**Solar-powered feeding controller for sea cages**

**Who and why**
- Fish farms with feeders already on their cages. Staff now go out by boat to watch the fish and start feeding.
- The unit watches the fish, decides when to feed, reports over the mobile network and starts the farm's own feeder. It holds no feed.

**Where it goes**
- On the walkway handrail: 48.6 mm pipe, with a 42.7 mm post beneath it. No drilling or welding on the cage.
- Its weight must rest on the rail before anything is tightened.
- The pens are covered. The open water lies between the covers, under the walkway, and the view must be adjustable by hand.

**Size and mass**
- At most 650 mm along the rail, 450 mm across and 900 mm high.
- At most 15 kg.

**Loads and environment**
- 500 N anywhere on the solar panel, from a worker catching himself.
- Typhoon wind of 55 m/s.
- Salt spray and full sun. Electrical parts to IP66.

**Power**
- 5 W awake, for 3 hours on a usual day and 8 on the longest.
- Six usual days without sun.
- Sun: 2.5 peak hours on a winter's day, 3.8 on the year's mean, which must cover the longest days.

**Connections**
- A volt-free start contact, 1 A at 30 V. Feeding stops if power fails.
- Main switch, fuse and a wired network port within reach from the walkway.

**Volume and cost**
- 200 a year.
- Works cost under €900 each. All tooling together under €10,000.

**Design reasoning**

## What the sea and the worker ask

Wind at 55 m/s has a pressure of ½ × 1.23 × 55² = 1.86 kPa. Into an open hood of 0.56 × 0.368 m, with a drag factor of 1.4, that makes about 540 N.

The worker's 500 N is worst at the panel's edge over the pen, 208 mm from the rail's axis: 500 × 0.208 = 104 N m about the rail.

A usual day takes 3 × 5 Wh plus 1.5 Wh asleep, or 16.5 Wh. The longest takes 41.5 Wh.

## One hood from two equal shells

| Layout | Result |
|---|---|
| One deep formed hood, 650 × 450 × 450 mm | 0.29 m² of sheet becomes 1.28 m² of surface, so 5 mm thins to 1.1 mm on average. Too weak. |
| Injection-moulded hood | Good walls, but a tool of this size would overrun the tooling aim. |
| Folded aluminium hood | No tool, but many bends and closed corners on every unit. |
| Two shallow shells from one forming tool | 5 mm sheet keeps about 3.2 mm. One tool makes 400 formings a year. Chosen. |

Each shell is 560 × 368 × 128 mm. The tray stands upright, open to the walkway, and shades the electronics. The roof shell lies on its back over the rail, closed by a plate that carries the panel. Both have a flank at 40° to the rim. Set flank to flank, they slope the roof by 90 − 2 × 40 = 10°, so rain runs off, and any that gets inside reaches two drain holes at the low side. The rail lies in the corner between the two floors.

## Holding on to a round rail

U-bolts would have loose nuts over the water while the weight is still unheld. Two scaffold half couplers, 320 mm apart, rest on the rail with their jaws open and close with captive bolts. Each is bolted metal to metal to a 5 mm plate under the roof.

Couplers alone resist turning only by friction, which depends on how well they are tightened. A 25 × 25 × 3 mm steel angle, the stay, therefore runs from the tray down to the post. Two saddles hold it there, on average 547 mm below the rail.

Ignoring friction, the worker's load puts 104 / 0.547 = 190 N on the saddles. At the lower stay bolt, 436 mm above them, that is 83 N m. In a rolled S235 angle, with about 440 mm³ of section at the hole, plain bending gives 188 MPa. An angle also bends sideways, which brings its free edge to about the 235 MPa yield, so it would need some of the couplers' grip. A larger angle would block the rail's way past the camera. The stay therefore keeps this size and is bent from 3 mm S420MC sheet. Its rounded corner raises the stress at the free edge to about 265 MPa, and the 420 MPa yield leaves a reserve of 420 / 265 = 1.6.

The wind acts only 43 mm below the rail: 540 × 0.043 = 23 N m, or about 59 MPa at the stay's free edge.

Until the couplers are closed, a hood that slips could fall on someone or into the water. Each rail plate therefore runs out past the roof's floor, where a 14 mm hole takes the hook of a safety line. The line, not in the parts list yet, is to be packed with the unit: a 1 m tool lanyard for 15 kg, whose tearing webbing must keep the jerk under 2 kN. From 0.2 m above the rail, 13 kg can fall 1.2 m with 13 × 9.81 × 1.2 = 153 J, which 153 / (2000 − 128) = 0.08 m of tearing takes up. If it pulls along the rail, the worst placed of the plate's four standoffs gets 0.6 of the jerk. It then presses on the plastic with 1200 / (8.7 × 3) = 46 MPa, over ASA's yield of about 40. The plate needs more standoffs, or the webbing must tear at a lower force, before a drop test can prove it.

## Screws through plastic that creeps

ASA under a screw head flows and the joint goes slack. Every M6 screw through a shell therefore enters a steel standoff pressed into an aluminium plate. At the seam the stack is 2 + 3.2 + 12 + 3.2 = 20.4 mm and the standoff 20 mm. The screw clamps the plastic, its conical washer follows the creep, and the standoff limits it at 0.4 mm. At the rail and stay plates only 0.2 mm is left, so a wall formed under 3 mm would be loose: the walls must be measured at the holes and the standoffs' length set to suit.

The top plate is aluminium because the panel's frame is. Over the 490 mm between panel screws and a 40 K rise, ASA would grow about 1.4 mm more than the frame. The holes have 0.6 mm of play.

## Sun, battery and a safe contact

A 15 W panel stores 15 × 0.9 × 0.95 × 0.95 = 12.2 Wh per peak sun hour, allowing for salt, tracking and charging. That is 30 Wh on a winter's day and 46 Wh on the mean. Cells 25 K above their rated temperature lose about a tenth, which leaves 42 Wh. A 10 W panel would give 31 Wh on the mean, short of 41.5.

A 12.8 V, 12 Ah LiFePO4 pack gives 138 Wh at 90 % use, or eight usual days. A 7 Ah pack would last under five.

The feeder contact is a normally open relay, so it opens when power fails. A small timer wakes the computer and feeds by the clock when the battery is low.

## Dry boxes in an open hood

Sealing the hood would take a 1.8 m gasket on a flexible rim. Two stock IP67 polycarbonate boxes hold the electronics instead, and the hood only sheds rain. Their fixing screws enter blind inserts from behind, so none reaches the sealed room. Battery, camera and plugs are sealed units.

No axis is driven. The bought camera pans ±45° and tilts from −75° to +45° by hand; friction holds the pan and knobs lock the tilt. It hangs under the roof and looks back under the tray at the open water.

## Pieces and how 200 a year are made

| Pieces | Material | Process and what it asks |
|---|---|---|
| Tray, roof shell | ASA | Vacuum formed on one tool: 5° and 20° draft, 8 mm radii; drilled differently |
| Seam pads | ASA | Routed from plate; one piece fits both sides |
| Top plate, seam, rail, stay, carrier and camera plates | Aluminium 5052-H32 | Laser cut, no tool |
| Lid angles, chassis, upper bracket, battery tray and strap | Aluminium 5052-H32 | Laser cut and bent, 2 mm sheet, 2 mm radii |
| Stay | Steel S420MC | Laser cut and bent, 3 mm sheet, 3 mm radius; hot-dip galvanised, painted |
| Clamp plate, saddles | Steel S235 | Laser cut, saddles bent and rolled; galvanised like the cage's pipes, the clamp plate also painted |
| Post liners, socket gasket | EPDM | Cut from sheet |
| Battery pads | Foam | Cut from self-adhesive sheet |
| Nut plate | Stainless 316 | Laser cut, tapped |
| Control board | FR4 | Etched and assembled |

Bought: panel, battery, boxes, camera, couplers, computer, modem, charge controller, switch, fuse holder, safety line, connectors and fasteners.

## Leads that unplug

Outdoor leads end in keyed M12 plugs, 15 mm across. The panel's plug passes an 18 mm hole in the top plate and then, like the battery's and the camera's, a 24 mm hole through the seam, before slit bushes close round the leads. The panel's lead has a slack loop, longer than the two lanyards that hold the top when it is lifted off. The feeder's lead runs down the stay to a socket.

## Building and opening it

1. Fit couplers, camera and battery tray to the roof shell, and the stay plate to the tray.
2. Join the shells over the pads; fit both boxes, then the battery and the top. Test the closed hood.
3. On the quay, bolt on the stay.
4. On the cage, hook the safety line to a rail plate and loop it round the rail before the lift. Rest the hood on the rail, close the couplers, fit liners, clamp plate and saddles, take the line off and aim the camera. The line goes back on before the hood is taken down.

For service, four M4 screws at the ends free the top. The box lids open from the walkway.

## Check against the brief

| Target | Verdict |
|---|---|
| 650 × 450 × 900 mm | Met: about 560 × 392 × 796 mm, with the stay and the lead at the rim |
| 15 kg | Met by estimate: 11 to 13 kg; to be weighed |
| Rail and post, no drilling; weight rests first | Met; the worker steadies the hood until the saddles are on, while a safety line ties it to the rail; the line's hold on the plastic must be improved, then tested by a drop |
| View of open water, adjustable | Adjustment met; the view past the walkway's deck is to be tested on a cage |
| 500 N anywhere on the panel | To be tested: at the outer edge the stay alone has a reserve of 1.6, but the plastic round its bolts needs proof |
| 55 m/s | To be tested: the stay holds the drag on the tray, but lift under the roof must be added to its load, and the plastic round the screws needs proof |
| Salt and sun | To be tested |
| IP66 | To be tested on the drilled boxes; the panel's junction box must be ordered to IP66, and so must the battery, camera and plugs, as their IP67 or IP68 doesn't cover water jets |
| 5 W; 3 and 8 hours | Not shown: computer, modem and camera take 2 + 1.5 + 1 = 4.5 W; the total with the converter's loss must be measured |
| Six days without sun | Met: eight |
| Mean sun covers longest days | Not shown: about 42 against 41.5 Wh with hot cells; measure the yield, and fit a larger panel if it falls short |
| Start contact, stops without power | Contact met: normally open, 1 A at 30 V; the buyer must still confirm that the feeders stop when it opens |
| Switch, fuse and port from walkway | Met: at most 57 mm inside the tray's open face |
| 200 a year; €900; tooling €10,000 | Not costed, and quotes are needed before release; served by one forming tool, laser-cut sheet and stock boxes |

Trade-offs I accept: a run of 8-hour days in winter drains the battery by about 11 Wh a day. While asleep, the unit can't be reached over the network. The main switch is the only stop control. One hazard stays open: a feeder that starts by itself can injure whoever is clearing it, so its own supply must have an isolator that can be padlocked; some farms will have to buy one, and the buyer has yet to say which.

## A worker's weight, a falling hood, a feeder that starts unasked

The load test on the panel's edge and the drop test on the safety line hold up the unit's release, because each protects a worker. The isolator is the farm's part: until its feeder has one, the unit must not be connected to it.

design.py (build123d, millimetres) builds the pieces and their assembly, and ends with product, the parts list, where each made piece names the folder of its shop programs. Its other words: bodies: what moves as one, the first standing still; joins: how the copies of a body hold; joints: a tree, each at 0 in the pose drawn; holds_by: the pair that keeps a setting, or hand, or load; cables: drawn only; order: each copy with the way it comes from, and how far; show: about six seconds of the product at work; stands: false if it is held, hung or bolted down; mounted: what a wall, door or bench holds; carries: the load of its use; yearly: how many are made in a year; spec: the ratings, loads, sizes and flows of such a product. Part 1 of 3:

FILE: design.py
"""Solar feeding controller for the handrail of a sea cage."""

import functools
from math import cos, radians, sin, tan

from build123d import *


# Shells: one forming tool gives tray and roof. X runs along the rail, Y from the seam edge across the rim, Z from the rim to the floor.
RIM_TOP_Z = 830
SHELL_L, SHELL_W, SHELL_D = 560, 368, 128
WALL = 3.2  # what 5 mm sheet thins to
NOTCH_L, NOTCH_W, RIM_R = 45, 13, 4
TUB_L, TUB_START, TUB_END = 525, 13, 357
END_DRAFT, OUTER_DRAFT, FLANK_ANGLE = 5, 20, 40
FLANK_OFF = 6  # from the rim's seam edge out to the plane of the flank
TUB_R, LIP_R = 8, 4.5
END_HOLE_D, END_HOLE_Y, END_HOLE_Z = 5, (93, 314), (14, 56)
DRAIN_D, DRAIN_X, DRAIN_Y = 5, 238, 298  # drains and airs the roof
SPARE_HOLE_AT = (-200, 150)  # in the tray's floor
FLOOR_Z = SHELL_D - WALL
CLEAR = {2.5: 2.7, 3: 3.4, 4: 4.5, 6: 6.6, 12: 12.3}  # clearance holes by thread
SHEET_T, BEND_R, PLATE_T, THICK_T = 2, 2, 3, 5
SLEEVE_D, SLEEVE_HOLE, SLEEVE_L, WIDE_WASHER = 8.7, 9, 8, 18  # M6 clinch standoffs pilot the shells; they end just under the washers, which clamp the plastic, and limit its creep

# Seam: places on a flank are X and the distance up the slope from the floor.
PAD_L, PAD_W, PAD_T, PAD_X, PAD_UP, PAD_R = 140, 145, 12, 180, 78, 2
SEAM_BOLT_X, SEAM_BOLT_UP = (124, 228), (50, 125)
SEAM_SLEEVE_L, SEAM_PLATE_OVER = 20, 9
BUSH_D, BUSH_BORE, BUSH_X, BUSH_UP = 24, 12, 226, 23  # way for the leads from the roof; the plugs pass the hole, then the slit bush goes in
SEAM_GRIP = PAD_T + 2 * WALL

# Top plate and 15 W panel
TOP_T = 2  # aluminium, which grows in the sun as the panel's frame does
PANEL_L, PANEL_W, PANEL_H, PANEL_LIP = 530, 285, 23, 8
PANEL_Y = SHELL_W - PANEL_W / 2
FRAME_T, FRAME_FOOT, FRAME_NUT_H, GLASS_ROOM, GLASS_BED = 1.5, 32, 9, 1.5, 0.6
GLASS_T, CELL_T, BACKSHEET_T, RIBBON_T = 3.2, 0.3, 0.5, 0.2
CELL_L, CELL_W, CELL_GAP, CELL_ROWS, CELL_SHIFT = 25, 126, 1.8, 18, 3
RIBBON_W, RIBBONS, BUS_W, BUS_X = 1, 4, 4, 246
LAMINATE = (PANEL_L - 2 * (FRAME_T + GLASS_ROOM), PANEL_W - 2 * (FRAME_T + GLASS_ROOM))
GLASS_Z = PANEL_H - FRAME_T - GLASS_BED - GLASS_T
CELL_Z = GLASS_Z - RIBBON_T - CELL_T
LEDGE_Z = CELL_Z - BACKSHEET_T - GLASS_BED
PANEL_SCREW_X, PANEL_SCREW_Y = 245, 80
JUNCTION, JUNCTION_X = (44, 50, 12), -205
GROMMET_D, LEAD_D = 18, 5  # the hole passes a plug
ANGLE_START, ANGLE_DROP, ANGLE_OVER, CLINCH_D = 230, 26, (48, 12), 5.4  # angles that hold the top plate; their long ends keep it from going on turned round
EYE_T, EYE_BARREL, LANYARD_D = 1, (4, 10), 1.5

# Stock IP66/67 boxes, drilled to order: X along the rail, Y up, Z from the back toward the walkway.
LOWER, LOWER_Y, LOWER_BACK = (184, 170, 71), 226, 111
UPPER, UPPER_Y, UPPER_BACK = (202, 63, 47), 101, 61
BOX_R, BOX_EDGE_R, BOX_DRAFT, LID_H, LID_SCREW_IN = 5, 1.5, 1, 13, 6
BOX_WALL, LID_WALL, LID_LIP, LIP_H, ROOT_R = 3, 4.6, 0.8, 1.5, 1
GROOVE_W, GASKET_T, TONGUE_W, TONGUE_H = 2.6, 3.5, 1.8, 1  # the rim's tongue sinks into the foam by over a quarter
COLUMN_R, COLUMN_CAP, CORE_D, CORE_IN = 3.2, 10, 7, 6.8  # corner columns, hollow from behind
LID_SEAT, LID_BORE_D, NECK_D, NECK_H = 8.5, 6.2, 2.5, 2.5  # the neck under each seat keeps its screw in the lid
LID_SCREW_L, LID_THREAD, WAIST_D = 14, 5, 2.2
INSERT_L, MOUNT_BOSS = 7, (10, 9.5)
STRAP_BOSS, LID_STRAP_X, LID_STRAP_DROP, LID_STRAP_D = (6, 2.5), -66, 9, 1.5  # a strap ties each lid to its box
POST_D, POST_H, PILOT_D, PILOT_DEEP = 7, 12, 2.3, 9
LOWER_MOUNTS, UPPER_MOUNTS = (100, 100), (120, 24)
CARRIER_POSTS, MODEM_POSTS = (143, 136), 100
BACK_ROW, FRONT_ROW = 28, 54  # of the fittings in the lower box's far wall
LOWER_ENTRIES = {"panel": (-36, BACK_ROW), "battery": (-12, BACK_ROW), "feeder": (16, BACK_ROW), "camera": (28, FRONT_ROW), "modem": (52, FRONT_ROW)}
SWITCH_Y, SWITCH_BODY, SWITCH_BUSH, SWITCH_LUGS, LUG_L, SWITCH_LEVER, SWITCH_THROW = -42, (18, 28, 20), 9, (9, 18), 5, 19, 24
FUSE_Y, FUSE_CAP, FUSE_L = -6, (17, 13), 28
VENT_Y, UPPER_VENT_Z, VENT_HOLE_D, VENT_D, VENT_T = 48, 24, 5, 19, 1
SOCKET_Z, SOCKET_HOLE_D, SOCKET_FLANGE, SOCKET_R, SOCKET_PITCH = 23, 22, 32, 3.5, 25
SOCKET_T, SOCKET_D, SOCKET_H, SOCKET_TAIL = 2.5, 24, 17, 14
SEAL_T, SEAL_GAP, ENTRY_SEAL_D = 1, 0.8, 17  # flat seals, free and squeezed
FLAP_D, FLAP_T, FLAP_HINGE, FLAP_OPEN = 28, 5, 16, 110

# Chassis and bracket that carry the boxes
CHASSIS_X, CHASSIS_FOOT_X, CHASSIS_Y = 107, 133, (148, 304)
CHASSIS_SCREW_X, CHASSIS_SCREW_Y = 122, (156, 297)
BRACKET_X, BRACKET_Y, CHEEK_Y, CHEEK_Z = 101, (82, 140), 147, 109
EAR_X, EAR_UP = 137, (22, 78)

# Inside the boxes
CARRIER, STANDOFF_D, STANDOFF_H = (154, 156), 4.2, 8
DECK_Z = POST_H + STANDOFF_H
BOARD, BOARD_R, BOARD_AT, BOARD_HOLES = (70, 80, 1.6), 2, (-31, 28), (62, 72)
BOARD_SUPPLY, BOARD_FEEDER, BOARD_LINK, TERMINAL_PITCH = (21, -34), (-29, -12), (30, -12), 5.08
COMPUTER, COMPUTER_AT, COMPUTER_HOLES, COMPUTER_HOLE_Y = (56, 85, 1.4), (38, 28), (49, 58), 10  # Raspberry Pi hole pattern
USB_X, USB_Z, PLUG_GRIP = (1, 19), 9, 0.05
HEADER, HEADER_AT, HEADER_WALL, HEADER_KEY, HEADER_PLUG_H = (5.8, 17.4, 7), (14, 34), 0.8, 3, 9  # JST XH, six poles
USB_A, USB_C, RJ45 = (12, 4.5, 9), (8.3, 2.5, 7), (11.7, 6.6, 13)  # the mouths of the standard sockets
USB_A_BODY, USB_C_BODY, RJ45_BODY = (15, 8, 22), (12, 6.5, 18), (11.7, 8, 9)
CHARGER, CHARGER_AT, CHARGER_HOLES, CHARGER_PITCH = (78, 45, 21), (-25, -54), 88, 7.5
DESICCANT, DESICCANT_AT, UPPER_DESICCANT_X = (26, 22, 8), (52, -64), -77
MODEM, MODEM_X, MODEM_PORT_Z, ANTENNA = (90, 36, 15), 6, 10, (100, 20, 0.6)

# Inside the roof
BATTERY, BATTERY_Y = (151, 94, 65), 220  # potted 12.8 V 12 Ah pack, lying on its side
OUTLET_X, OUTLET_D, OUTLET_L = 58, 10, 10  # where its lead is moulded in
BATTERY_ARM, BATTERY_LIP_H, BATTERY_LIP_W = (82, 142), 24, 76
STRAP_W, STRAP_STUDS, FLOOR_BOLTS, STUD_D = 44, (24, 122), (64, 122), 4
FOAM, FOAM_GAP = (40, 80, 12), 8.1  # squeezed by a third, on a battery that is true to 1 mm
SIDE_FOAM, SIDE_GAP, SIDE_FOAM_Z = (16, 40, 3), 2, (12, 52)  # on the tray's lips and on the strap's legs

# M12 plugs on moulded leads and their inlets, IEC 61076-2, and the P-clip that holds the feeder's socket
INLINE_D, INLINE_L, INLINE_THREAD, CONTACT_D, KEY_W = 15, 36, 7, 8, 1.6
INLET_OUT, INLET_FLANGE, INLET_TAIL = 12, (18, 3), (11, 5)
CLIP_W, CLIP_T, CLIP_REACH, CLIP_TO_MOUTH, FEEDER_CLIP_Z = 12, 2, 16, 24, 250

# Rail mount. The couplers are for JIS 40A pipe, the saddles for 32A.
PIPE_D, POST_PIPE_D, PIPE_WALL, RAIL_L, RAIL_DROP, POST_Y = 48.6, 42.7, 3.2, 860, 40, 52  # a short length of the cage's rail with one post
COUPLER_X, COUPLER_W, COUPLER_T, COUPLER_GAP, COUPLER_STUD = 160, 40, 5, 6, 20  # scaffold half couplers
COUPLER_HINGE, COUPLER_PIN, COUPLER_TOE, COUPLER_BOLT_L, LUG_R = (-36, 0), (42, -12), (8, 14), 44, 6
RAIL_PLATE, RAIL_PLATE_Y, RAIL_PLATE_SCREWS, STUD_HOLE_D, NUT_HOLE_D = (64, 156), 226, (40, 132), 13, 30
LINE_TAB, LINE_HOLE_D, LINE_HOLE_Y = 36, 14, 324  # the rail plate runs on past the roof's floor, to take the safety line's hook
STAY, STAY_WALL, STAY_BEND_R, STAY_Z, STAY_BOLT_Y = 25, 3, 3, (60, 620), (222, 294)  # its section and upper end
STAY_PLATE, STAY_PLATE_Y, STAY_PLATE_SCREWS = (72, 154), 226, (52, 136)  # spreads the stay's load to the edges of the tray's floor
LINER_T, LINER_GAP, LINER_W, LINER_ARC, LINER_TURN = 4, 3.2, 26, 350, 50  # free and squeezed
SADDLE_W, SADDLE_T, SADDLE_Z, SADDLE_BOLT = 25, 3, (82, 118), 37
SADDLE_EARS = {-1: 43, 1: 46}  # by side: the ear on the stay ends with its washer, where the stay's bend runs out
CLAMP_PLATE_Z = (69, 131)  # behind the post
ROPE_D, ROPE_TURNS, ROPE_Y, ROPE_TAIL, ROPE_DROOP = 7, 3, -244, 128, 20  # the turns as plain rings
HOLDER, HOLDER_LOOP, HOLDER_AT = (28, 28, 2), (18, 8, 12), ((190, 32), (172, 103))
HOLDER_UP = 45
TIE_W, TIE_T, TIE_Z, FEEDER_D = 4.8, 1.2, (380, 325), 3

# Bought camera under the roof. It looks back under the tray at the open water between the pens' covers.
CAMERA_AT, CAMERA_BASE_D, CAMERA_BASE_T, BASE_SCREWS = (219, 272), 46, 8, (24, 24)
YOKE_W, YOKE_T, YOKE_BEND_R, YOKE_DROP, PIVOT_D, PIVOT_PLAY, KNOB = 22, 3, 3, 42, 8, 0.05, (16, 7)
HOUSING_D, HOUSING_Z, TRUNNION_D, TRUNNION_X, WINDOW_D, WINDOW_T = 38, (-24, 34), 16, 21, 28, 3
CAMERA_AIM, PAN_RANGE, TILT_RANGE = 18, (-45, 45), (-75, 45)  # the aim is taken from the pan axis toward the walkway


def flank_y(z, inset=0):
    """Y of a shell's flank at depth z, a given distance inside its outer face."""
    return (z * cos(radians(FLANK_ANGLE)) - FLANK_OFF + inset) / sin(radians(FLANK_ANGLE))


def end_x(z, inset=0):
    """X of a shell's end wall at depth z."""
    return TUB_L / 2 - z * tan(radians(END_DRAFT)) - inset / cos(radians(END_DRAFT))


def grid(pitch, centre=(0, 0)):
    """The four corners of a hole pattern."""
    return [(centre[0] + i * pitch[0] / 2, centre[1] + j * pitch[1] / 2) for i in (-1, 1) for j in (-1, 1)]


def both_sides(points):
    """A line from its right half."""
    return [(-x, z) for x, z in reversed(points)] + points


def box_side(size, side, y, z):
    """A place on the outside of a box's end wall, Z pointing out."""
    return Pos(side * (size[0] / 2 - (size[2] - z) * tan(radians(BOX_DRAFT))), y, z) * Rot(0, side * (90 + BOX_DRAFT), 0)


def box_bottom(size, x, z):
    """A place on the outside of a box's lower wall, Z pointing out."""
    return Pos(x, (size[2] - z) * tan(radians(BOX_DRAFT)) - size[1] / 2, z) * Rot(90 + BOX_DRAFT, 0, 0)


def shell_end(side, y, z, inset=0):
    """A place on a shell's end wall, Z pointing out."""
    return Pos(side * end_x(z, inset), y, z) * Rot(0, side * (90 - END_DRAFT), 0)


SIDES = (-1, 1)
FLIP = Rot(180, 0, 0)
ON, UNDER = (Align.CENTER, Align.CENTER, Align.MIN), (Align.CENTER, Align.CENTER, Align.MAX)
SLOPE = 90 - 2 * FLANK_ANGLE
SEAM_GAP = 2 * FLANK_OFF + PAD_T
FLANK = Pos(0, flank_y(SHELL_D), SHELL_D) * Rot(FLANK_ANGLE, 0, 0)
TRAY = Plane((0, 0, RIM_TOP_Z), x_dir=(0, -1, 0), z_dir=(1, 0, 0)).location
ROOF_CORNER = (SEAM_GAP * cos(radians(FLANK_ANGLE)), 0, RIM_TOP_Z + SEAM_GAP * sin(radians(FLANK_ANGLE)))
ROOF = Plane(ROOF_CORNER, x_dir=(0, 1, 0), z_dir=(-sin(radians(SLOPE)), 0, -cos(radians(SLOPE)))).location
SADDLE_BORE = POST_PIPE_D / 2 + LINER_GAP
STAY_X, STAY_Y = SHELL_D + STAY / 2, POST_Y + SADDLE_BORE - STAY / 2
RAIL_X = STAY_X + SADDLE_BOLT
RAIL_Y = (RAIL_X - ROOF.position.X + (SHELL_D + RAIL_DROP) * sin(radians(SLOPE))) / cos(radians(SLOPE))
RAIL = ROOF * Pos(0, RAIL_Y, SHELL_D + RAIL_DROP)

SEAM_HOLES = [(side * x, -up) for side in SIDES for x in SEAM_BOLT_X for up in SEAM_BOLT_UP]
CHASSIS_HOLES = [(side * CHASSIS_SCREW_X, y) for side in SIDES for y in CHASSIS_SCREW_Y]
STAY_HOLES = [(-STAY_Y, y) for y in STAY_BOLT_Y]
BATTERY_HOLES = grid(FLOOR_BOLTS, (0, BATTERY_Y))
STAY_PLATE_HOLES = grid(STAY_PLATE_SCREWS, (-STAY_Y, STAY_PLATE_Y))
RAIL_PLATE_HOLES = [place for side in SIDES for place in grid(RAIL_PLATE_SCREWS, (side * COUPLER_X, RAIL_PLATE_Y))]
PANEL_HOLES = grid((2 * PANEL_SCREW_X, 2 * PANEL_SCREW_Y), (0, PANEL_Y))
BOARD_POSTS = grid(BOARD_HOLES, BOARD_AT)
COMPUTER_POSTS = grid(COMPUTER_HOLES, (COMPUTER_AT[0], COMPUTER_AT[1] + COMPUTER_HOLE_Y))
CHARGER_POSTS = [(CHARGER_AT[0] + side * CHARGER_HOLES / 2, CHARGER_AT[1]) for side in SIDES]
MODEM_HOLES = [(side * MODEM_POSTS / 2 - MODEM_X, 0) for side in SIDES]

# Drilled holes: (place with Z out of the wall, diameter)
SHELL_HOLES = [
    *[(shell_end(side, y, END_HOLE_Z[0]), END_HOLE_D) for side in SIDES for y in END_HOLE_Y],
    *[(shell_end(side, END_HOLE_Y[0], END_HOLE_Z[1]), END_HOLE_D) for side in SIDES],
    *[(FLANK * Pos(x, y), SLEEVE_HOLE) for x, y in SEAM_HOLES],
    *[(Pos(side * DRAIN_X, DRAIN_Y, SHELL_D), DRAIN_D) for side in SIDES],
]
TRAY_HOLES = [
    *SHELL_HOLES,
    *[(shell_end(side, END_HOLE_Y[1], END_HOLE_Z[1]), END_HOLE_D) for side in SIDES],
    (FLANK * Pos(-BUSH_X, -BUSH_UP), BUSH_D),
    (Pos(*SPARE_HOLE_AT, SHELL_D), END_HOLE_D),
    *[(Pos(x, y, SHELL_D), CLEAR[4]) for x, y in (*CHASSIS_HOLES, *STAY_PLATE_HOLES)],
    *[(Pos(x, y, SHELL_D), SLEEVE_HOLE) for x, y in STAY_HOLES],
]
ROOF_HOLES = [
    *SHELL_HOLES,
    (FLANK * Pos(BUSH_X, -BUSH_UP), BUSH_D),
    *[(Pos(x, y, SHELL_D), CLEAR[4]) for x, y in (*BATTERY_HOLES, *grid(BASE_SCREWS, CAMERA_AT))],
    *[(Pos(x, y, SHELL_D), SLEEVE_HOLE) for x, y in RAIL_PLATE_HOLES],
    *[(Pos(side * COUPLER_X, RAIL_Y, SHELL_D), NUT_HOLE_D) for side in SIDES],
    (Pos(*CAMERA_AT, SHELL_D), GROMMET_D),
]
FEEDER_CLIP = Pos(-STAY / 2, 0, FEEDER_CLIP_Z) * Rot(0, -90, 90)
STAY_JIG = [
    *[(Pos(0, -STAY / 2, RIM_TOP_Z - y) * Rot(90, 0, 0), CLEAR[6]) for y in STAY_BOLT_Y],
    *[(Pos(-STAY / 2, 0, z) * Rot(0, -90, 0), CLEAR[6]) for z in SADDLE_Z],
    (FEEDER_CLIP, CLEAR[4]),
]
CLAMP_HOLES = [(side * SADDLE_BOLT, z) for side in SIDES for z in SADDLE_Z]
SADDLE_FEET = {-1: SADDLE_BORE - STAY_WALL, 1: SADDLE_BORE}  # by side: one ear lies on the stay, the other on the clamp plate
SADDLE_HOLES = [Pos(side * SADDLE_BOLT, foot) * Rot(-90, 0, 0) for side, foot in SADDLE_FEET.items()]
SOCKET_SEAT, SOCKET_HOLES = box_side(UPPER, 1, 0, SOCKET_Z), grid((SOCKET_PITCH, SOCKET_PITCH))
LOWER_VENT, UPPER_VENT = box_side(LOWER, -1, VENT_Y, BACK_ROW), box_bottom(UPPER, 0, UPPER_VENT_Z)
SWITCH_SEAT, FUSE_SEAT = (box_side(LOWER, -1, y, FRONT_ROW) for y in (SWITCH_Y, FUSE_Y))
INLET_SEATS = {name: box_side(LOWER, -1, *place) for name, place in LOWER_ENTRIES.items()}
UPPER_INLET_SEAT = box_side(UPPER, -1, 0, POST_H + MODEM_PORT_Z)
LOWER_HOLES = [*[(place, CLEAR[12]) for place in (*INLET_SEATS.values(), SWITCH_SEAT, FUSE_SEAT)], (LOWER_VENT, VENT_HOLE_D)]
UPPER_HOLES = [
    (UPPER_INLET_SEAT, CLEAR[12]),
    (UPPER_VENT, VENT_HOLE_D),
    (SOCKET_SEAT, SOCKET_HOLE_D),
    *[(SOCKET_SEAT * Pos(x, y), CLEAR[3]) for x, y in SOCKET_HOLES],
]

# Middle lines of the bent sheet pieces
HALF_T = SHEET_T / 2
ANGLE_LINE = [(ANGLE_START, HALF_T), (end_x(HALF_T, WALL + HALF_T), HALF_T), (end_x(ANGLE_DROP, WALL + HALF_T), ANGLE_DROP)]
ANGLE_Y = (END_HOLE_Y[0] - ANGLE_OVER[0], END_HOLE_Y[1] + ANGLE_OVER[1])
ANGLE_HOLES = [(x, y) for x, y in PANEL_HOLES if x > 0]
ANGLE_NUTS = [shell_end(1, y, END_HOLE_Z[0]) * Pos(0, 0, -WALL - HALF_T) for y in END_HOLE_Y]
CHASSIS_LINE = both_sides([(CHASSIS_X, LOWER_BACK + HALF_T), (CHASSIS_X, FLOOR_Z - HALF_T), (CHASSIS_FOOT_X, FLOOR_Z - HALF_T)])
LIP_X = BATTERY[0] / 2 + SIDE_GAP + HALF_T
BATTERY_TRAY_LINE = both_sides([(LIP_X, HALF_T), (LIP_X, BATTERY_LIP_H)])
STRAP_Y, STRAP_Z = BATTERY[1] / 2 + SIDE_GAP + HALF_T, BATTERY[2] + FOAM_GAP + HALF_T
STRAP_LINE = both_sides([(STRAP_Y, STRAP_Z), (STRAP_Y, HALF_T), (BATTERY_ARM[1] / 2, HALF_T)])
ARM_X = TRUNNION_X + YOKE_T / 2
YOKE_LINE = both_sides([(ARM_X, YOKE_T / 2), (ARM_X, YOKE_DROP + YOKE_W / 2)])


# ---- Hood

def tub(inset):
    """A shell's bowl, a given distance inside its outer face."""
    top, low = SHELL_D - inset, -10
    band = lambda z: TUB_START + TUB_L / 2 - end_x(z, inset)
    outer = lambda z: TUB_END - z * tan(radians(OUTER_DRAFT)) - inset / cos(radians(OUTER_DRAFT))
    knee = (band(0) - flank_y(0, inset)) / (1 / tan(radians(FLANK_ANGLE)) - tan(radians(END_DRAFT)))
    with BuildPart() as part:
        with BuildSketch(Plane.YZ):
            Polygon((band(low), low), (outer(low), low), (outer(top), top), (flank_y(top, inset), top), (band(knee), knee), align=None)
        extrude(amount=SHELL_L, both=True)
        with BuildSketch(Plane.XZ):
            Polygon(*[(side * end_x(z, inset), z) for side, z in ((-1, low), (1, low), (1, top + 1), (-1, top + 1))], align=None)
        extrude(amount=SHELL_L, both=True, mode=Mode.INTERSECT)
        fillet(part.edges().filter_by(lambda edge: edge.center().Z > low + 1), TUB_R - inset)
    return part.part


def rim_outline():
    wide, narrow = SHELL_L / 2, SHELL_L / 2 - NOTCH_W
    with BuildSketch() as sketch:
        Polygon((narrow, 0), (narrow, NOTCH_L), (wide, NOTCH_L), (wide, SHELL_W), (-wide, SHELL_W), (-wide, NOTCH_L), (-narrow, NOTCH_L), (-narrow, 0), align=None)
        fillet(sketch.vertices(), RIM_R)
    return sketch.sketch


def foot_edges(part, z):
    """The edges where something rises from the flat face at height z."""
    return [edge for face in part.faces().filter_by(Plane.XY).filter_by_position(Axis.Z, z - 0.1, z + 0.1) for wire in face.inner_wires() for edge in wire.edges()]


@functools.cache
def shell():
    with BuildPart() as part:
        add(tub(0))
        split(bisect_by=Plane.XY)
        extrude(rim_outline(), WALL)
        fillet(foot_edges(part, WALL), LIP_R - WALL)
        add(tub(WALL), mode=Mode.SUBTRACT)
        fillet(foot_edges(part, 0), LIP_R)
    return part.part


def drilled(blank, holes, wall):
    with BuildPart() as part:
        add(blank)
        for place, diameter in holes:
            with Locations(place):
                Cylinder(diameter / 2, 2 * wall + 1, mode=Mode.SUBTRACT)
    return part.part


def make_tray():
    return drilled(shell(), TRAY_HOLES, WALL)


def make_roof_shell():
    return drilled(shell(), ROOF_HOLES, WALL)


def make_top_plate():
    with BuildPart() as part:
        extrude(rim_outline(), TOP_T)
        with Locations(*PANEL_HOLES):
            Hole(CLEAR[6] / 2)
        with Locations((JUNCTION_X, PANEL_Y)):
            Hole(GROMMET_D / 2)
    return part.part


def make_seam_pad():
    with BuildPart() as part:
        with BuildSketch():
            RectangleRounded(PAD_L, PAD_W, PAD_R)
            with Locations(*[(x - PAD_X, PAD_UP + y) for x, y in SEAM_HOLES if x > 0]):
                Circle(SLEEVE_HOLE / 2, mode=Mode.SUBTRACT)
            with Locations((BUSH_X - PAD_X, PAD_UP - BUSH_UP)):
                Circle(BUSH_D / 2, mode=Mode.SUBTRACT)
        extrude(amount=PAD_T)
    return part.part


# ---- Bent sheet

def bent_section(line, thickness, radius):
    """The section of a sheet whose middle follows line, with its bend radii."""
    points = [Vector(*point) for point in line]
    ways = [(b - a).normalized() for a, b in zip(points, points[1:])]
    turns = list(zip([ways[0], *ways], [*ways, ways[-1]]))
    offsets = [Vector(-a.Y - b.Y, a.X + b.X) * (thickness / 2 / (1 + a.dot(b))) for a, b in turns]
    with BuildSketch() as sketch:
        Polygon(*[point - offset for point, offset in zip(points, offsets)], *[point + offset for point, offset in zip(points, offsets)][::-1], align=None)
        for point, offset, (a, b) in list(zip(points, offsets, turns))[1:-1]:
            inward = offset if a.cross(b).Z > 0 else -offset
            fillet(sketch.vertices().sort_by_distance(point - inward)[0], radius + thickness)
            fillet(sketch.vertices().sort_by_distance(point + inward)[0], radius)
    return sketch.sketch


def bent_strip(line, y0, y1, thickness=SHEET_T, radius=BEND_R):
    """That section, drawn in X and Z, from y0 to y1."""
    with BuildPart() as part:
        extrude(Plane.XZ.offset(-y0) * bent_section(line, thickness, radius), y1 - y0, dir=(0, 1, 0))
    return part.part


def make_far_lid_angle():
    """Holds the top plate from the shell's end holes."""
    with BuildPart() as part:
        add(bent_strip(ANGLE_LINE, *ANGLE_Y))
        with Locations(*ANGLE_HOLES):
            Hole(CLEAR[6] / 2, SHEET_T + 1)
        with Locations(*ANGLE_NUTS):
            Hole(CLINCH_D / 2, SHEET_T + 1)
    return part.part


def make_lid_angle():
    """The near end's."""
    with BuildPart() as part:
        add(make_far_lid_angle())
        mirror(about=Plane.YZ, mode=Mode.REPLACE)
    return part.part


def make_chassis():
    with BuildPart() as part:
        add(bent_strip(CHASSIS_LINE, *CHASSIS_Y))
        with Locations(*[(x, y, FLOOR_Z) for x, y in (*CHASSIS_HOLES, *grid(LOWER_MOUNTS, (0, LOWER_Y)))]):
            Hole(CLEAR[4] / 2)
    return part.part


def on_flank(up, inset):
    """Y and Z of a place on the flank."""
    place = (FLANK * Pos(0, -up, -inset)).position
    return place.Y, place.Z


EAR_ROOT = WALL + SHEET_T + BEND_R
CHEEK = [
    *[(y, UPPER_BACK + SHEET_T + BEND_R) for y in BRACKET_Y], (CHEEK_Y, CHEEK_Z),
    on_flank(EAR_UP[0], EAR_ROOT + 2 * SHEET_T), on_flank(EAR_UP[0], EAR_ROOT), on_flank(EAR_UP[1], EAR_ROOT), on_flank(EAR_UP[1], EAR_ROOT + SHEET_T),
]


def make_upper_bracket():
    x, root = BRACKET_X - HALF_T, CHEEK[0][1]
    with BuildPart() as part:
        add(bent_strip([(0, UPPER_BACK + HALF_T), (x, UPPER_BACK + HALF_T), (x, root + 0.5)], *BRACKET_Y))
        with BuildSketch(Plane.YZ.offset(x)):
            Polygon(*CHEEK, align=None)
        extrude(amount=HALF_T, both=True)
        with Locations(FLANK):
            add(bent_strip([(x, -EAR_ROOT - 0.5), (x, -WALL - HALF_T), (EAR_X, -WALL - HALF_T)], -EAR_UP[1], -EAR_UP[0]))
        with Locations(FLANK * Pos(SEAM_BOLT_X[0], -SEAM_BOLT_UP[0], -WALL)):
            Hole(CLEAR[6] / 2, SHEET_T + 1)
        with Locations(*[(x, y, UPPER_BACK + SHEET_T) for x, y in grid(UPPER_MOUNTS, (0, UPPER_Y)) if x > 0]):
            Hole(CLEAR[4] / 2, SHEET_T + 1)
        mirror(about=Plane.YZ)
    return part.part


def make_battery_tray():
    with BuildPart() as part:
        add(bent_strip(BATTERY_TRAY_LINE, -BATTERY_LIP_W / 2, BATTERY_LIP_W / 2))
        with BuildSketch():
            RectangleRounded(*BATTERY_ARM, BEND_R)
        extrude(amount=SHEET_T)
        with Locations(*grid(FLOOR_BOLTS)):
            Hole(CLINCH_D / 2)
        with Locations(*grid(STRAP_STUDS)):
            Hole(STUD_D / 2)
    return part.part


def make_battery_strap():
    with BuildPart() as part:
        add(bent_strip(STRAP_LINE, -STRAP_W / 2, STRAP_W / 2))
        with Locations(*grid(STRAP_STUDS[::-1])):
            Hole(CLEAR[4] / 2)
    return part.part


def flat_plate(size, thickness, holes, centre=(0, 0), corner=4):
    with BuildPart() as part:
        with BuildSketch():
            with Locations(centre):
                RectangleRounded(size[0], size[1], corner)
            for place, diameter in holes:
                with Locations(place):
                    Circle(diameter / 2, mode=Mode.SUBTRACT)
        extrude(amount=thickness)
    return part.part


def make_seam_plate():
    """Its four standoffs pass through both flanks and the pad between them."""
    pitch = (SEAM_BOLT_X[1] - SEAM_BOLT_X[0], SEAM_BOLT_UP[1] - SEAM_BOLT_UP[0])
    return flat_plate([size + 2 * SEAM_PLATE_OVER for size in pitch], SHEET_T, [(place, SLEEVE_D) for place in grid(pitch)])


def make_battery_pad():
    return flat_plate(FOAM, FOAM[2], [], corner=BEND_R)


def make_side_pad():
    return flat_plate(SIDE_FOAM, SIDE_FOAM[2], [], corner=BEND_R)


def make_carrier_plate():
    return flat_plate(CARRIER, SHEET_T, [*[(at, CLEAR[3]) for at in grid(CARRIER_POSTS)], *[(at, STANDOFF_D) for at in (*BOARD_POSTS, *COMPUTER_POSTS, *CHARGER_POSTS)]])


def make_control_board():
    return flat_plate(BOARD, BOARD[2], [(at, 3.2) for at in grid(BOARD_HOLES)], corner=BOARD_R)


# ---- Bought boxes

def seal_line(size, inset):
    """A box's outline drawn in by inset, passing inside the corner screws."""
    x, y, notch = size[0] / 2 - inset, size[1] / 2 - inset, LID_SCREW_IN + COLUMN_R
    corner = [(x, y - notch), (x - notch, y - notch), (x - notch, y)]
    with BuildSketch() as sketch:
        Polygon(*[(i * a, j * b) for i, j in ((1, 1), (-1, 1), (-1, -1), (1, -1)) for a, b in corner[:: i * j]], align=None)
        fillet(sketch.vertices().filter_by(lambda v: abs(v.X) > x - 1 or abs(v.Y) > y - 1), LID_WALL + 1 - inset)
        fillet([sketch.vertices().sort_by_distance(at)[0] for at in grid((2 * (x - notch), 2 * (y - notch)))], COLUMN_R + inset)
    return sketch.sketch


def lid_screws(size):
    return grid((size[0] - 2 * LID_SCREW_IN, size[1] - 2 * LID_SCREW_IN))


def edges_at(part, z):
    """The edges of the flat faces at height z."""
    return part.faces().filter_by(Plane.XY).filter_by_position(Axis.Z, z - 0.1, z + 0.1).edges()


def seal_ring(size, width, height):
    """A band along the middle of the lid's groove."""
    inset = LID_LIP + GROOVE_W / 2
    with BuildPart() as part:
        extrude(seal_line(size, inset - width / 2), height)
        extrude(seal_line(size, inset + width / 2), height, mode=Mode.SUBTRACT)
    return part.part


def strap_root(size):
    """Where the lid's strap is set in the box's lower wall, Z pointing in."""
    return box_bottom(size, LID_STRAP_X, size[2] - LID_STRAP_DROP) * Pos(0, 0, -BOX_WALL) * FLIP


def strap_tip(size):
    """Where it is set in the lid, Z pointing in."""
    return Pos(LID_STRAP_X, 0, LID_H - BOX_WALL) * FLIP


def box_moulding(size, mounts, posts):
    """A stock box, its back on z = 0. No hole in the back reaches the sealed room. Its threaded inserts are drawn as holes."""
    length, width, depth = size
    rim, floor = Plane.XY.offset(depth), Plane.XY.offset(BOX_WALL)
    with BuildPart() as part:
        with BuildSketch(rim.rotated((180, 0, 0))):
            RectangleRounded(length, width, BOX_R)
        extrude(amount=depth, taper=BOX_DRAFT)
        fillet(part.edges().group_by(Axis.Z)[0], BOX_EDGE_R)
        extrude(rim.rotated((180, 0, 0)) * seal_line(size, BOX_WALL), depth - BOX_WALL, taper=BOX_DRAFT, mode=Mode.SUBTRACT)
        with BuildSketch(floor):
            with Locations(*grid(mounts)):
                Circle(MOUNT_BOSS[0] / 2)
        extrude(amount=MOUNT_BOSS[1] - BOX_WALL, taper=BOX_DRAFT)
        with BuildSketch(floor):
            with Locations(*posts):
                Circle(POST_D / 2)
        extrude(amount=POST_H - BOX_WALL, taper=BOX_DRAFT)
        fillet(edges_at(part, BOX_WALL), ROOT_R)
        with BuildSketch():
            with Locations(*grid((length - 2 * CORE_IN, width - 2 * CORE_IN))):
                Circle(CORE_D / 2)
        extrude(amount=depth - COLUMN_CAP, taper=BOX_DRAFT / 2, mode=Mode.SUBTRACT)
        fillet(edges_at(part, depth - COLUMN_CAP), ROOT_R)
        with Locations(*grid(mounts)):
            Cylinder(4 / 2, INSERT_L, align=ON, mode=Mode.SUBTRACT)
        with Locations(*[(x, y, depth) for x, y in lid_screws(size)]):
            Cylinder(3 / 2, INSERT_L, align=UNDER, mode=Mode.SUBTRACT)
        with Locations(rim):
            add(seal_ring(size, TONGUE_W, TONGUE_H))
        with Locations(strap_root(size)):
            Cylinder(STRAP_BOSS[0] / 2, 2 * STRAP_BOSS[1])
        with Locations(*[(x, y, POST_H) for x, y in posts]):
            Cylinder(PILOT_D / 2, PILOT_DEEP, align=UNDER, mode=Mode.SUBTRACT)
    return part.part


def make_lower_box():
    return drilled(box_moulding(LOWER, LOWER_MOUNTS, grid(CARRIER_POSTS)), LOWER_HOLES, BOX_WALL)


def make_upper_box():
    return drilled(box_moulding(UPPER, UPPER_MOUNTS, MODEM_HOLES), UPPER_HOLES, BOX_WALL)


def box_lid(size):
    """The joint face lies on z = 0; the lip below it locates the lid in its box."""
    with BuildPart() as part:
        with BuildSketch():
            RectangleRounded(size[0], size[1], BOX_R)
        extrude(amount=LID_H, taper=BOX_DRAFT)
        fillet(part.edges().group_by(Axis.Z)[-1], BOX_EDGE_R)
        extrude(seal_line(size, LID_LIP), GASKET_T, mode=Mode.SUBTRACT)
        extrude(Plane.XY.offset(-LIP_H) * seal_line(size, LID_LIP + GROOVE_W), LIP_H + GASKET_T)
        loft([Plane.XY.offset(z) * seal_line(size, LID_WALL + z * tan(radians(BOX_DRAFT))) for z in (-LIP_H, LID_H - BOX_WALL)], ruled=True, mode=Mode.SUBTRACT)
        fillet(edges_at(part, LID_H - BOX_WALL), ROOT_R)
        with Locations(*[(x, y, LID_SEAT) for x, y in lid_screws(size)]):
            Cone(LID_BORE_D / 2 - 0.1, LID_BORE_D / 2, LID_H - LID_SEAT, align=ON, mode=Mode.SUBTRACT)
            Hole(NECK_D / 2)
        with Locations(*lid_screws(size)):
            Cylinder(CLEAR[3] / 2, LID_SEAT - NECK_H, align=ON, mode=Mode.SUBTRACT)
        with Locations(strap_tip(size)):
            Cylinder(STRAP_BOSS[0] / 2, STRAP_BOSS[1], align=ON)
    return part.part


def make_lower_lid():
    return box_lid(LOWER)


def make_upper_lid():
    return box_lid(UPPER)


def make_lower_gasket():
    return seal_ring(LOWER, GROOVE_W, GASKET_T)


def make_upper_gasket():
    return seal_ring(UPPER, GROOVE_W, GASKET_T)


def make_lid_screw():
    """Captive: its thread backs out into the lid, but can't pass the neck."""
    with BuildPart() as part:
        add(make_screw("pan", 3, LID_SCREW_L))
        with BuildSketch():
            Circle(3 / 2)
            Circle(WAIST_D / 2, mode=Mode.SUBTRACT)
        extrude(amount=LID_THREAD - LID_SCREW_L, mode=Mode.SUBTRACT)
    return part.part


# ---- Seat of the service socket

def flange_plate(thickness, screw_hole):
    return flat_plate((SOCKET_FLANGE, SOCKET_FLANGE), thickness, [((0, 0), SOCKET_HOLE_D), *[(at, screw_hole) for at in SOCKET_HOLES]], corner=SOCKET_R)


def make_socket_gasket():
    return flange_plate(SEAL_T, CLEAR[3])


def make_nut_plate():
    """Tapped M3; it takes the service socket's screws inside the box."""
    return flange_plate(PLATE_T, 3)


# ---- Rail mount

def make_rail_plate():
    """Carries the roof's floor from edge to edge. The coupler is bolted to it, metal on metal."""
    holes = [((0, RAIL_Y), STUD_HOLE_D), ((0, LINE_HOLE_Y), LINE_HOLE_D), *[(place, SLEEVE_D) for place in grid(RAIL_PLATE_SCREWS, (0, RAIL_PLATE_Y))]]
    return flat_plate((RAIL_PLATE[0], RAIL_PLATE[1] + LINE_TAB), THICK_T, holes, (0, RAIL_PLATE_Y + LINE_TAB / 2))


def make_stay_plate():
    """Lies inside the tray. Its two standoffs pass through the floor and take the stay's bolts."""
    holes = [*[((0, y), SLEEVE_D) for y in STAY_BOLT_Y], *[(place, CLINCH_D) for place in grid(STAY_PLATE_SCREWS, (0, STAY_PLATE_Y))]]
    return flat_plate(STAY_PLATE, THICK_T, holes, (0, STAY_PLATE_Y))


def make_post_liner():
    with BuildPart() as part:
        with BuildSketch(Plane.XZ):
            with Locations((POST_PIPE_D / 2 + LINER_T / 2, 0)):
                Rectangle(LINER_T, LINER_W)
        revolve(axis=Axis.Z, revolution_arc=LINER_ARC)
    return part.part


def make_stay():
    """An angle bent from sheet: one leg lies on the tray, the other on the clamp plate."""
    toe, middle = STAY / 2, (STAY_WALL - STAY) / 2
    line = [(toe, middle), (middle, middle), (middle, toe)]
    with BuildPart() as part:
        extrude(Plane.XY.offset(STAY_Z[0]) * bent_section(line, STAY_WALL, STAY_BEND_R), STAY_Z[1] - STAY_Z[0], dir=(0, 0, 1))
    return drilled(part.part, STAY_JIG, STAY_WALL)


def make_clamp_plate():
    low, high = CLAMP_PLATE_Z
    return flat_plate((2 * SADDLE_BOLT + STAY, high - low), THICK_T, [(place, CLEAR[6]) for place in CLAMP_HOLES], (0, (low + high) / 2))


def make_post_saddle():
    """The post's axis is Z. Both ears are bolted down solid, and the saddle then squeezes the liner by a fifth."""
    outside = SADDLE_BORE + SADDLE_T
    with BuildPart() as part:
        with BuildSketch() as sketch:
            Circle(outside)
            Rectangle(2 * outside, outside, align=(Align.CENTER, Align.MIN), mode=Mode.SUBTRACT)
            Circle(SADDLE_BORE, mode=Mode.SUBTRACT)
            for side, foot in SADDLE_FEET.items():
                leg = [(SADDLE_BORE, 0), (outside, 0), (outside, foot - SADDLE_T), (SADDLE_EARS[side], foot - SADDLE_T), (SADDLE_EARS[side], foot), (SADDLE_BORE, foot)]
                Polygon(*[(side * x, y) for x, y in leg[::side]], align=None)
                fillet(sketch.vertices().sort_by_distance((side * SADDLE_BORE, foot))[0], 2 * SADDLE_T)
                fillet(sketch.vertices().sort_by_distance((side * outside, foot - SADDLE_T))[0], SADDLE_T)
        extrude(amount=SADDLE_W / 2, both=True)
        with Locations(*SADDLE_HOLES):
            Hole(CLEAR[6] / 2)
    return part.part


def make_camera_backing():
    """Spreads a knock on the camera over the roof's floor; the camera's plug passes its middle."""
    return flat_plate((CAMERA_BASE_D, CAMERA_BASE_D), PLATE_T, [((0, 0), GROMMET_D), *[(place, CLEAR[4]) for place in grid(BASE_SCREWS)]])


# ---- Bought half coupler. The rail's axis is X and the base looks toward -Z.

def coupler_shell(side):
    """Half of the band round the rail, on this side of its axis."""
    with BuildSketch() as sketch:
        Circle(PIPE_D / 2 + COUPLER_T)
        with Locations((0, side * (COUPLER_GAP + PIPE_D / 2))):
            Rectangle(2 * PIPE_D, PIPE_D, mode=Mode.INTERSECT)
        if side < 0:
            with Locations((0, THICK_T - RAIL_DROP)):
                Rectangle(COUPLER_W, RAIL_DROP / 2, align=(Align.CENTER, Align.MIN))
        Circle(PIPE_D / 2, mode=Mode.SUBTRACT)
    return Plane.YZ * sketch.sketch


def coupler_lug(pin, root):
    """A lug from the band to a pin."""
    with BuildSketch() as sketch:
        SlotArc(Edge.make_line(pin, root), 2 * LUG_R)
        Circle(PIPE_D / 2 + 1, mode=Mode.SUBTRACT)
    return Plane.YZ * sketch.sketch


def make_coupler_body():
    """It hooks over the rail and holds the hood there while the jaw is still open."""
    with BuildPart() as part:
        extrude(coupler_shell(-1), COUPLER_W / 2, both=True)
        for side, pin in zip(SIDES, (COUPLER_HINGE, COUPLER_PIN)):
            lug = coupler_lug(pin, (side * PIPE_D / 2, -2.5 * LUG_R))
            for end in SIDES:
                extrude(Pos(end * COUPLER_W / 3) * lug, COUPLER_W / 6, both=True)
            with Locations(Pos(0, *pin) * Rot(0, 90, 0)):
                Cylinder(LUG_R / 2, COUPLER_W)
        with Locations((0, 0, THICK_T - RAIL_DROP)):
            Cylinder(12 / 2, COUPLER_STUD, align=UNDER)
    return part.part


def make_coupler_jaw():
    top, seat = COUPLER_TOE
    with BuildPart() as part:
        extrude(coupler_shell(1), COUPLER_W / 2, both=True)
        extrude(coupler_lug(COUPLER_HINGE, (-PIPE_D / 2, 2.5 * LUG_R)), 12 / 2, both=True)
        with BuildSketch(Plane.XY.offset(top)):
            with Locations((0, PIPE_D / 2)):
                Rectangle(COUPLER_W, COUPLER_PIN[0] + 12 - PIPE_D / 2, align=(Align.CENTER, Align.MIN))
            SlotArc(Edge.make_line((0, COUPLER_PIN[0]), (0, 2 * COUPLER_PIN[0])), STUD_HOLE_D, mode=Mode.SUBTRACT)
        extrude(amount=seat - top)
        with Locations(Pos(0, *COUPLER_HINGE) * Rot(0, 90, 0)):
            Hole(LUG_R / 2 + PIVOT_PLAY)
    return part.part


def make_coupler_bolt():
    """It swings on its pin; its end is staked, so the nut stays on."""
    with BuildPart() as part:
        Cylinder(12 / 2, COUPLER_BOLT_L, align=ON)
        with Locations(Rot(0, 90, 0)):
            Cylinder(LUG_R + 1, 12)
            Hole(LUG_R / 2 + PIVOT_PLAY)
    return part.part


# ---- Bought camera. Its lead runs inside the bracket; the lens, the board and the friction discs are left out

def make_camera_base():
    with BuildPart() as part:
        Cylinder(CAMERA_BASE_D / 2, CAMERA_BASE_T, align=ON)
        chamfer(part.edges().group_by(Axis.Z)[-1], 1)
        with Locations((0, 0, CAMERA_BASE_T)):
            Cylinder(PIVOT_D / 2, YOKE_T, align=ON)
        with Locations((0, 0, CAMERA_BASE_T + YOKE_T)):
            Cylinder(TRUNNION_D / 2, YOKE_T, align=ON)
        Cylinder(OUTLET_D / 2, OUTLET_L, align=UNDER)
        with Locations(*grid(BASE_SCREWS)):
            Cylinder(4 / 2, CAMERA_BASE_T - 1, align=ON, mode=Mode.SUBTRACT)
    return part.part


def make_camera_yoke():
    with BuildPart() as part:
        add(bent_strip(YOKE_LINE, -YOKE_W / 2, YOKE_W / 2, YOKE_T, YOKE_BEND_R))
        fillet(part.edges().filter_by(Axis.X).group_by(Axis.Z)[-1], YOKE_W / 2 - 1)
        with Locations((0, 0), Pos(0, 0, YOKE_DROP) * Rot(0, 90, 0)):
            Hole(PIVOT_D / 2 + PIVOT_PLAY)
    return part.part


def make_camera_housing():
    """It tilts about X and looks along +Z; a knob on each pivot locks it."""
    back, front = HOUSING_Z
    with BuildPart() as part:
        with BuildSketch(Plane.XY.offset(back)):
            Circle(HOUSING_D / 2)
        extrude(amount=front - back)
        fillet(part.edges().group_by(Axis.Z)[0], 6)
        chamfer(part.edges().group_by(Axis.Z)[-1], 1.5)
        with Locations((0, 0, front)):
            Hole(WINDOW_D / 2, WINDOW_T)
            Hole(WINDOW_D / 2 - 3, 3 * WINDOW_T)
        with Locations(Rot(0, 90, 0)):
            Cylinder(TRUNNION_D / 2, 2 * TRUNNION_X)
            Cylinder(PIVOT_D / 2, 2 * (TRUNNION_X + YOKE_T))
        with BuildSketch(Plane.YZ.offset(TRUNNION_X + YOKE_T)):
            Circle(KNOB[0] / 2)
            with PolarLocations(KNOB[0] / 2 + 1, 6):
                Circle(2.5, mode=Mode.SUBTRACT)
        mirror(extrude(amount=KNOB[1]), Plane.YZ)
    return part.part


# ---- Other bought units

def make_panel_frame():
    inner = (PANEL_L - 2 * FRAME_T, PANEL_W - 2 * FRAME_T)
    with BuildPart() as part:
        Box(PANEL_L, PANEL_W, PANEL_H, align=ON)
        with Locations((0, 0, LEDGE_Z)):
            Box(*inner, PANEL_H - FRAME_T - LEDGE_Z, align=ON, mode=Mode.SUBTRACT)
        with Locations((0, 0, FRAME_T)):
            Box(*inner, LEDGE_Z - 2 * FRAME_T, align=ON, mode=Mode.SUBTRACT)
            Box(PANEL_L - 2 * PANEL_LIP, PANEL_W - 2 * PANEL_LIP, PANEL_H, align=ON, mode=Mode.SUBTRACT)
        Box(PANEL_L - 2 * FRAME_FOOT, PANEL_W - 2 * PANEL_LIP, FRAME_T, align=ON, mode=Mode.SUBTRACT)
        with Locations(*grid((2 * PANEL_SCREW_X, 2 * PANEL_SCREW_Y))):
            Cylinder(5, FRAME_NUT_H, align=ON)
            Cylinder(3, FRAME_NUT_H, align=ON, mode=Mode.SUBTRACT)
    return part.part


def make_panel_edging():
    """The rubber channel that beds the laminate in the frame."""
    height = PANEL_H - FRAME_T - LEDGE_Z
    with BuildPart() as part:
        Box(PANEL_L - 2 * FRAME_T, PANEL_W - 2 * FRAME_T, height, align=ON)
        Box(PANEL_L - 2 * PANEL_LIP + 1, PANEL_W - 2 * PANEL_LIP + 1, height, align=ON, mode=Mode.SUBTRACT)
        with Locations((0, 0, GLASS_BED)):
            Box(*LAMINATE, height - 2 * GLASS_BED, align=ON, mode=Mode.SUBTRACT)
    return part.part


def make_block(size, corner=0.0):
    with BuildPart() as part:
        Box(*size, align=ON)
        if corner:
            fillet(part.edges().filter_by(Axis.Z), corner)
    return part.part


def make_panel_ribbons():
    """Four ribbons over each string of cells; a bus ends each string, and one joins the two."""
    pitch, column = CELL_W / RIBBONS, (CELL_W + CELL_GAP) / 2
    with BuildPart() as part:
        with BuildSketch():
            with Locations((0, -column), (0, column)):
                with GridLocations(0, pitch, 1, RIBBONS):
                    Rectangle(2 * BUS_X, RIBBON_W)
            with Locations((-BUS_X, -column), (-BUS_X, column)):
                Rectangle(BUS_W, CELL_W - pitch + RIBBON_W)
            with Locations((BUS_X, 0)):
                Rectangle(BUS_W, 2 * column + CELL_W - pitch + RIBBON_W)
        extrude(amount=RIBBON_T)
    return part.part


OUTLET = Pos(OUTLET_X, -BATTERY[1] / 2, BATTERY[2] / 2) * Rot(90, 0, 0)


def make_battery():
    with BuildPart() as part:
        Box(*BATTERY, align=ON)
        fillet(part.edges().filter_by(Axis.Y), 3)
        with Locations(OUTLET):
            Cone(OUTLET_D / 2, OUTLET_D / 2 - 1.5, OUTLET_L, align=ON)
    return part.part

def make_fuse_holder():
    """The cap unscrews from outside the box."""
    with BuildPart() as part:
        Cylinder(FUSE_CAP[0] / 2, FUSE_CAP[1], align=ON)
        chamfer(part.edges().sort_by(Axis.Z)[-1], 1)
        Cylinder(12 / 2, FUSE_L, align=UNDER)
    return part.part


def make_main_switch():
    """Its shoulder lies on z = 0, inside the wall."""
    with BuildPart() as part:
        Box(*SWITCH_BODY, align=UNDER)
        Cylinder(12 / 2, SWITCH_BUSH + BOX_WALL, align=ON)
        with Locations((0, 0, SWITCH_BUSH + BOX_WALL)):
            Hole(4, SWITCH_BUSH)
        with Locations((0, 0, SWITCH_BUSH)):
            Cylinder(1, 10, rotation=(0, 90, 0))
        with Locations(*[(x, y, -SWITCH_BODY[2]) for x, y in grid(SWITCH_LUGS)]):
            Box(0.8, 4.8, LUG_L, align=UNDER)
    return part.part


def make_switch_lever():
    with BuildPart() as part:
        Cone(1.8, 2.6, SWITCH_LEVER, align=ON)
        fillet(part.edges().sort_by(Axis.Z)[-1], 2)
        Cylinder(2.5, 4.5, rotation=(0, 90, 0))
        Cylinder(1 + PIVOT_PLAY, 6, rotation=(0, 90, 0), mode=Mode.SUBTRACT)
    return part.part


def make_lanyard_eye():
    """The wire rope is swaged into the barrel, which points along +X."""
    diameter, length = EYE_BARREL
    with BuildPart() as part:
        Cylinder(WIDE_WASHER / 2, EYE_T, align=ON)
        Box(WIDE_WASHER / 2 + length, diameter, EYE_T, align=(Align.MIN, Align.CENTER, Align.MIN))
        Hole(CLEAR[6] / 2)
        with Locations(Pos(WIDE_WASHER / 2 + 1, 0, (diameter + EYE_T) / 2) * Rot(0, 90, 0)):
            Cylinder(diameter / 2, length, align=ON)
    return part.part


def make_charge_controller():
    with BuildPart() as part:
        Box(*CHARGER, align=ON)
        fillet(part.edges().filter_by(Axis.Z), 3)
        Box(CHARGER_HOLES + 9, 14, SHEET_T, align=ON)
        with Locations(*[(side * CHARGER_HOLES / 2, 0) for side in SIDES]):
            Hole(CLEAR[3] / 2)
        with Locations((0, CHARGER[1] / 2 - 4, CHARGER[2])):
            with GridLocations(CHARGER_PITCH, 0, 6, 1):
                Hole(2, 6)
    return part.part


def header_section(grip):
    """The mouth of the shrouded header, with the keyway in one wall that lets the plug in one way round only."""
    with BuildSketch() as sketch:
        Rectangle(HEADER[0] - 2 * HEADER_WALL + grip, HEADER[1] - 2 * HEADER_WALL)
        Rectangle(HEADER[0] / 2, HEADER_KEY, align=(Align.MIN, Align.CENTER))
    return sketch.sketch


def make_computer():
    width, length, thickness = COMPUTER
    with BuildPart() as part:
        with BuildSketch():
            RectangleRounded(width, length, 3)
            with Locations(*grid(COMPUTER_HOLES, (0, COMPUTER_HOLE_Y))):
                Circle(CLEAR[2.5] / 2, mode=Mode.SUBTRACT)
        extrude(amount=thickness)
        with Locations(*[(x, -length / 2, thickness) for x in USB_X]):
            Box(14, 17, 15, align=(Align.CENTER, Align.MIN, Align.MIN))
        with Locations(*[(x, -length / 2, USB_Z) for x in USB_X]):
            Box(*USB_A, rotation=(90, 0, 0), align=UNDER, mode=Mode.SUBTRACT)
        with Locations((-17.5, -length / 2, thickness)):
            Box(16, 21, 13, align=(Align.CENTER, Align.MIN, Align.MIN))
        with Locations((COMPUTER_HOLES[0] / 2, COMPUTER_HOLE_Y, thickness)):
            Box(5, 51, 2.5, align=ON)
        with Locations((*HEADER_AT, thickness)):
            Box(*HEADER, align=ON)
        with BuildSketch(Plane.XY.offset(thickness + HEADER_WALL)):
            with Locations(HEADER_AT):
                add(header_section(0))
        extrude(amount=HEADER[2], mode=Mode.SUBTRACT)
        with Locations((3, 14, thickness)):
            Box(14, 14, 1.5, align=ON)
    return part.part


def make_plug(body, mouth):
    with BuildPart() as part:
        Box(*body, align=ON)
        fillet(part.edges().filter_by(Axis.Z), (body[1] - mouth[1]) / 2)
        Box(mouth[0], mouth[1] + PLUG_GRIP, mouth[2] - 0.5, align=UNDER)
    return part.part


def make_header_plug():
    with BuildPart() as part:
        extrude(header_section(PLUG_GRIP), HEADER_PLUG_H)
    return part.part


MODEM_PORTS = [Pos(side * MODEM[0] / 2, 0, MODEM_PORT_Z) * Rot(0, side * 90, 90) for side in SIDES]


def make_modem():
    with BuildPart() as part:
        Box(*MODEM, align=ON)
        fillet(part.edges().filter_by(Axis.Z), 3)
        Box(MODEM_POSTS + 9, 12, SHEET_T, align=ON)
        with Locations(*[(side * MODEM_POSTS / 2, 0) for side in SIDES]):
            Hole(CLEAR[3] / 2)
        for port, mouth in zip(MODEM_PORTS, (USB_C, RJ45)):
            with Locations(port):
                Box(*mouth, align=UNDER, mode=Mode.SUBTRACT)
    return part.part


FLAP_AXIS = Pos(FLAP_HINGE, 0, SOCKET_H + FLAP_T / 2) * Rot(90, 0, 0)
SOCKET_PORT = Pos(0, 0, -SOCKET_TAIL) * Rot(180, 0, 90)


def make_service_socket():
    with BuildPart() as part:
        with BuildSketch():
            RectangleRounded(SOCKET_FLANGE, SOCKET_FLANGE, SOCKET_R)
            with Locations(*SOCKET_HOLES):
                Circle(CLEAR[3] / 2, mode=Mode.SUBTRACT)
        extrude(amount=SOCKET_T)
        Cylinder(SOCKET_D / 2, SOCKET_H, align=ON)
        Cylinder(SOCKET_HOLE_D / 2 - 0.3, SOCKET_TAIL, align=UNDER)
        with Locations((SOCKET_D / 2 - 1, 0, SOCKET_H)):
            Box(7, 5, 8, align=(Align.MIN, Align.CENTER, Align.MAX))
        with Locations(FLAP_AXIS):
            Box(4, FLAP_T, 5, align=(Align.CENTER, Align.MAX, Align.CENTER))
            Cylinder(2, 5)
            Cylinder(0.9, 14)
        with Locations((0, 0, SOCKET_H)):
            Hole(SOCKET_D / 2 - 3, 12)
        with Locations(SOCKET_PORT):
            Box(*RJ45, align=UNDER, mode=Mode.SUBTRACT)
    return part.part


def make_socket_flap():
    with BuildPart() as part:
        with Locations((0, 0, SOCKET_H)):
            Cylinder(FLAP_D / 2, FLAP_T, align=ON)
            fillet(part.edges().group_by(Axis.Z)[-1], 1.5)
            Box(FLAP_HINGE, 14, FLAP_T, align=(Align.MIN, Align.CENTER, Align.MIN))
            with Locations((2 - FLAP_D / 2, 0)):
                Cylinder(4, 2, align=ON)  # thumb tab
        with Locations(FLAP_AXIS):
            Cylinder(FLAP_T / 2, 14)
            Box(7, 10, 5.4, mode=Mode.SUBTRACT)
            Cylinder(0.95, 14, mode=Mode.SUBTRACT)
    return part.part


def contact_section(play):
    """The contact carrier of an M12 plug with its keyway. Each lead has a coding of its own; all are drawn alike."""
    with BuildSketch() as sketch:
        Circle(CONTACT_D / 2 - play)
        with Locations((CONTACT_D / 2, 0)):
            Rectangle(KEY_W + 2 * play, KEY_W + 2 * play, mode=Mode.SUBTRACT)
    return sketch.sketch


def make_inline_socket():
    """The end of a lead, with shrouded contacts; its mouth lies on z = 0."""
    with BuildPart() as part:
        Cylinder(INLINE_D / 2, INLINE_L, align=UNDER)
        chamfer(part.edges().sort_by(Axis.Z)[0], 3)
        Hole(12 / 2, INLINE_THREAD + 1)
        extrude(contact_section(0.1), -INLINE_THREAD - 1)
    return part.part


def make_inlet():
    """It comes through the wall from inside, so its own leads and plugs needn't pass the hole. The wall's outer face is z = 0."""
    shoulder = -BOX_WALL - SEAL_GAP
    with BuildPart() as part:
        with Locations((0, 0, shoulder)):
            Cylinder(12 / 2, INLET_OUT - shoulder, align=ON)
            Cylinder(INLET_FLANGE[0] / 2, INLET_FLANGE[1], align=UNDER)
            Cylinder(INLET_TAIL[0] / 2, INLET_FLANGE[1] + INLET_TAIL[1], align=UNDER)
        extrude(Plane.XY.offset(INLET_OUT) * contact_section(0), -INLINE_THREAD - 1, mode=Mode.SUBTRACT)
    return part.part


CLIP_LOOP = (CLIP_REACH, INLINE_D / 2 + CLIP_T)


def make_p_clip():
    """Its tab lies on z = 0, bolted at the origin; the loop runs along Y."""
    with BuildPart() as part:
        with BuildSketch(Plane.XZ):
            with Locations((-CLIP_W / 2, 0)):
                Rectangle(CLIP_W / 2 + CLIP_REACH, CLIP_T, align=(Align.MIN, Align.MIN))
            with Locations(CLIP_LOOP):
                Circle(INLINE_D / 2 + CLIP_T)
                Circle(INLINE_D / 2, mode=Mode.SUBTRACT)
        extrude(amount=CLIP_W / 2, both=True)
        Hole(CLEAR[4] / 2)
    return part.part


def make_grommet(hole, bore, grip):
    """Its groove runs from z = 0 to grip. It is slit, to go round leads that have their plugs on; the slit is left out."""
    with BuildPart() as part:
        with Locations((0, 0, grip / 2)):
            Cylinder(hole / 2, grip + 3)
        Cylinder(hole / 2 + 2, 1.5, align=UNDER)
        with Locations((0, 0, grip)):
            Cone(hole / 2 + 0.7, hole / 2, 1.5, align=ON)  # the lip that is pushed through
        Hole(bore / 2)
    return part.part
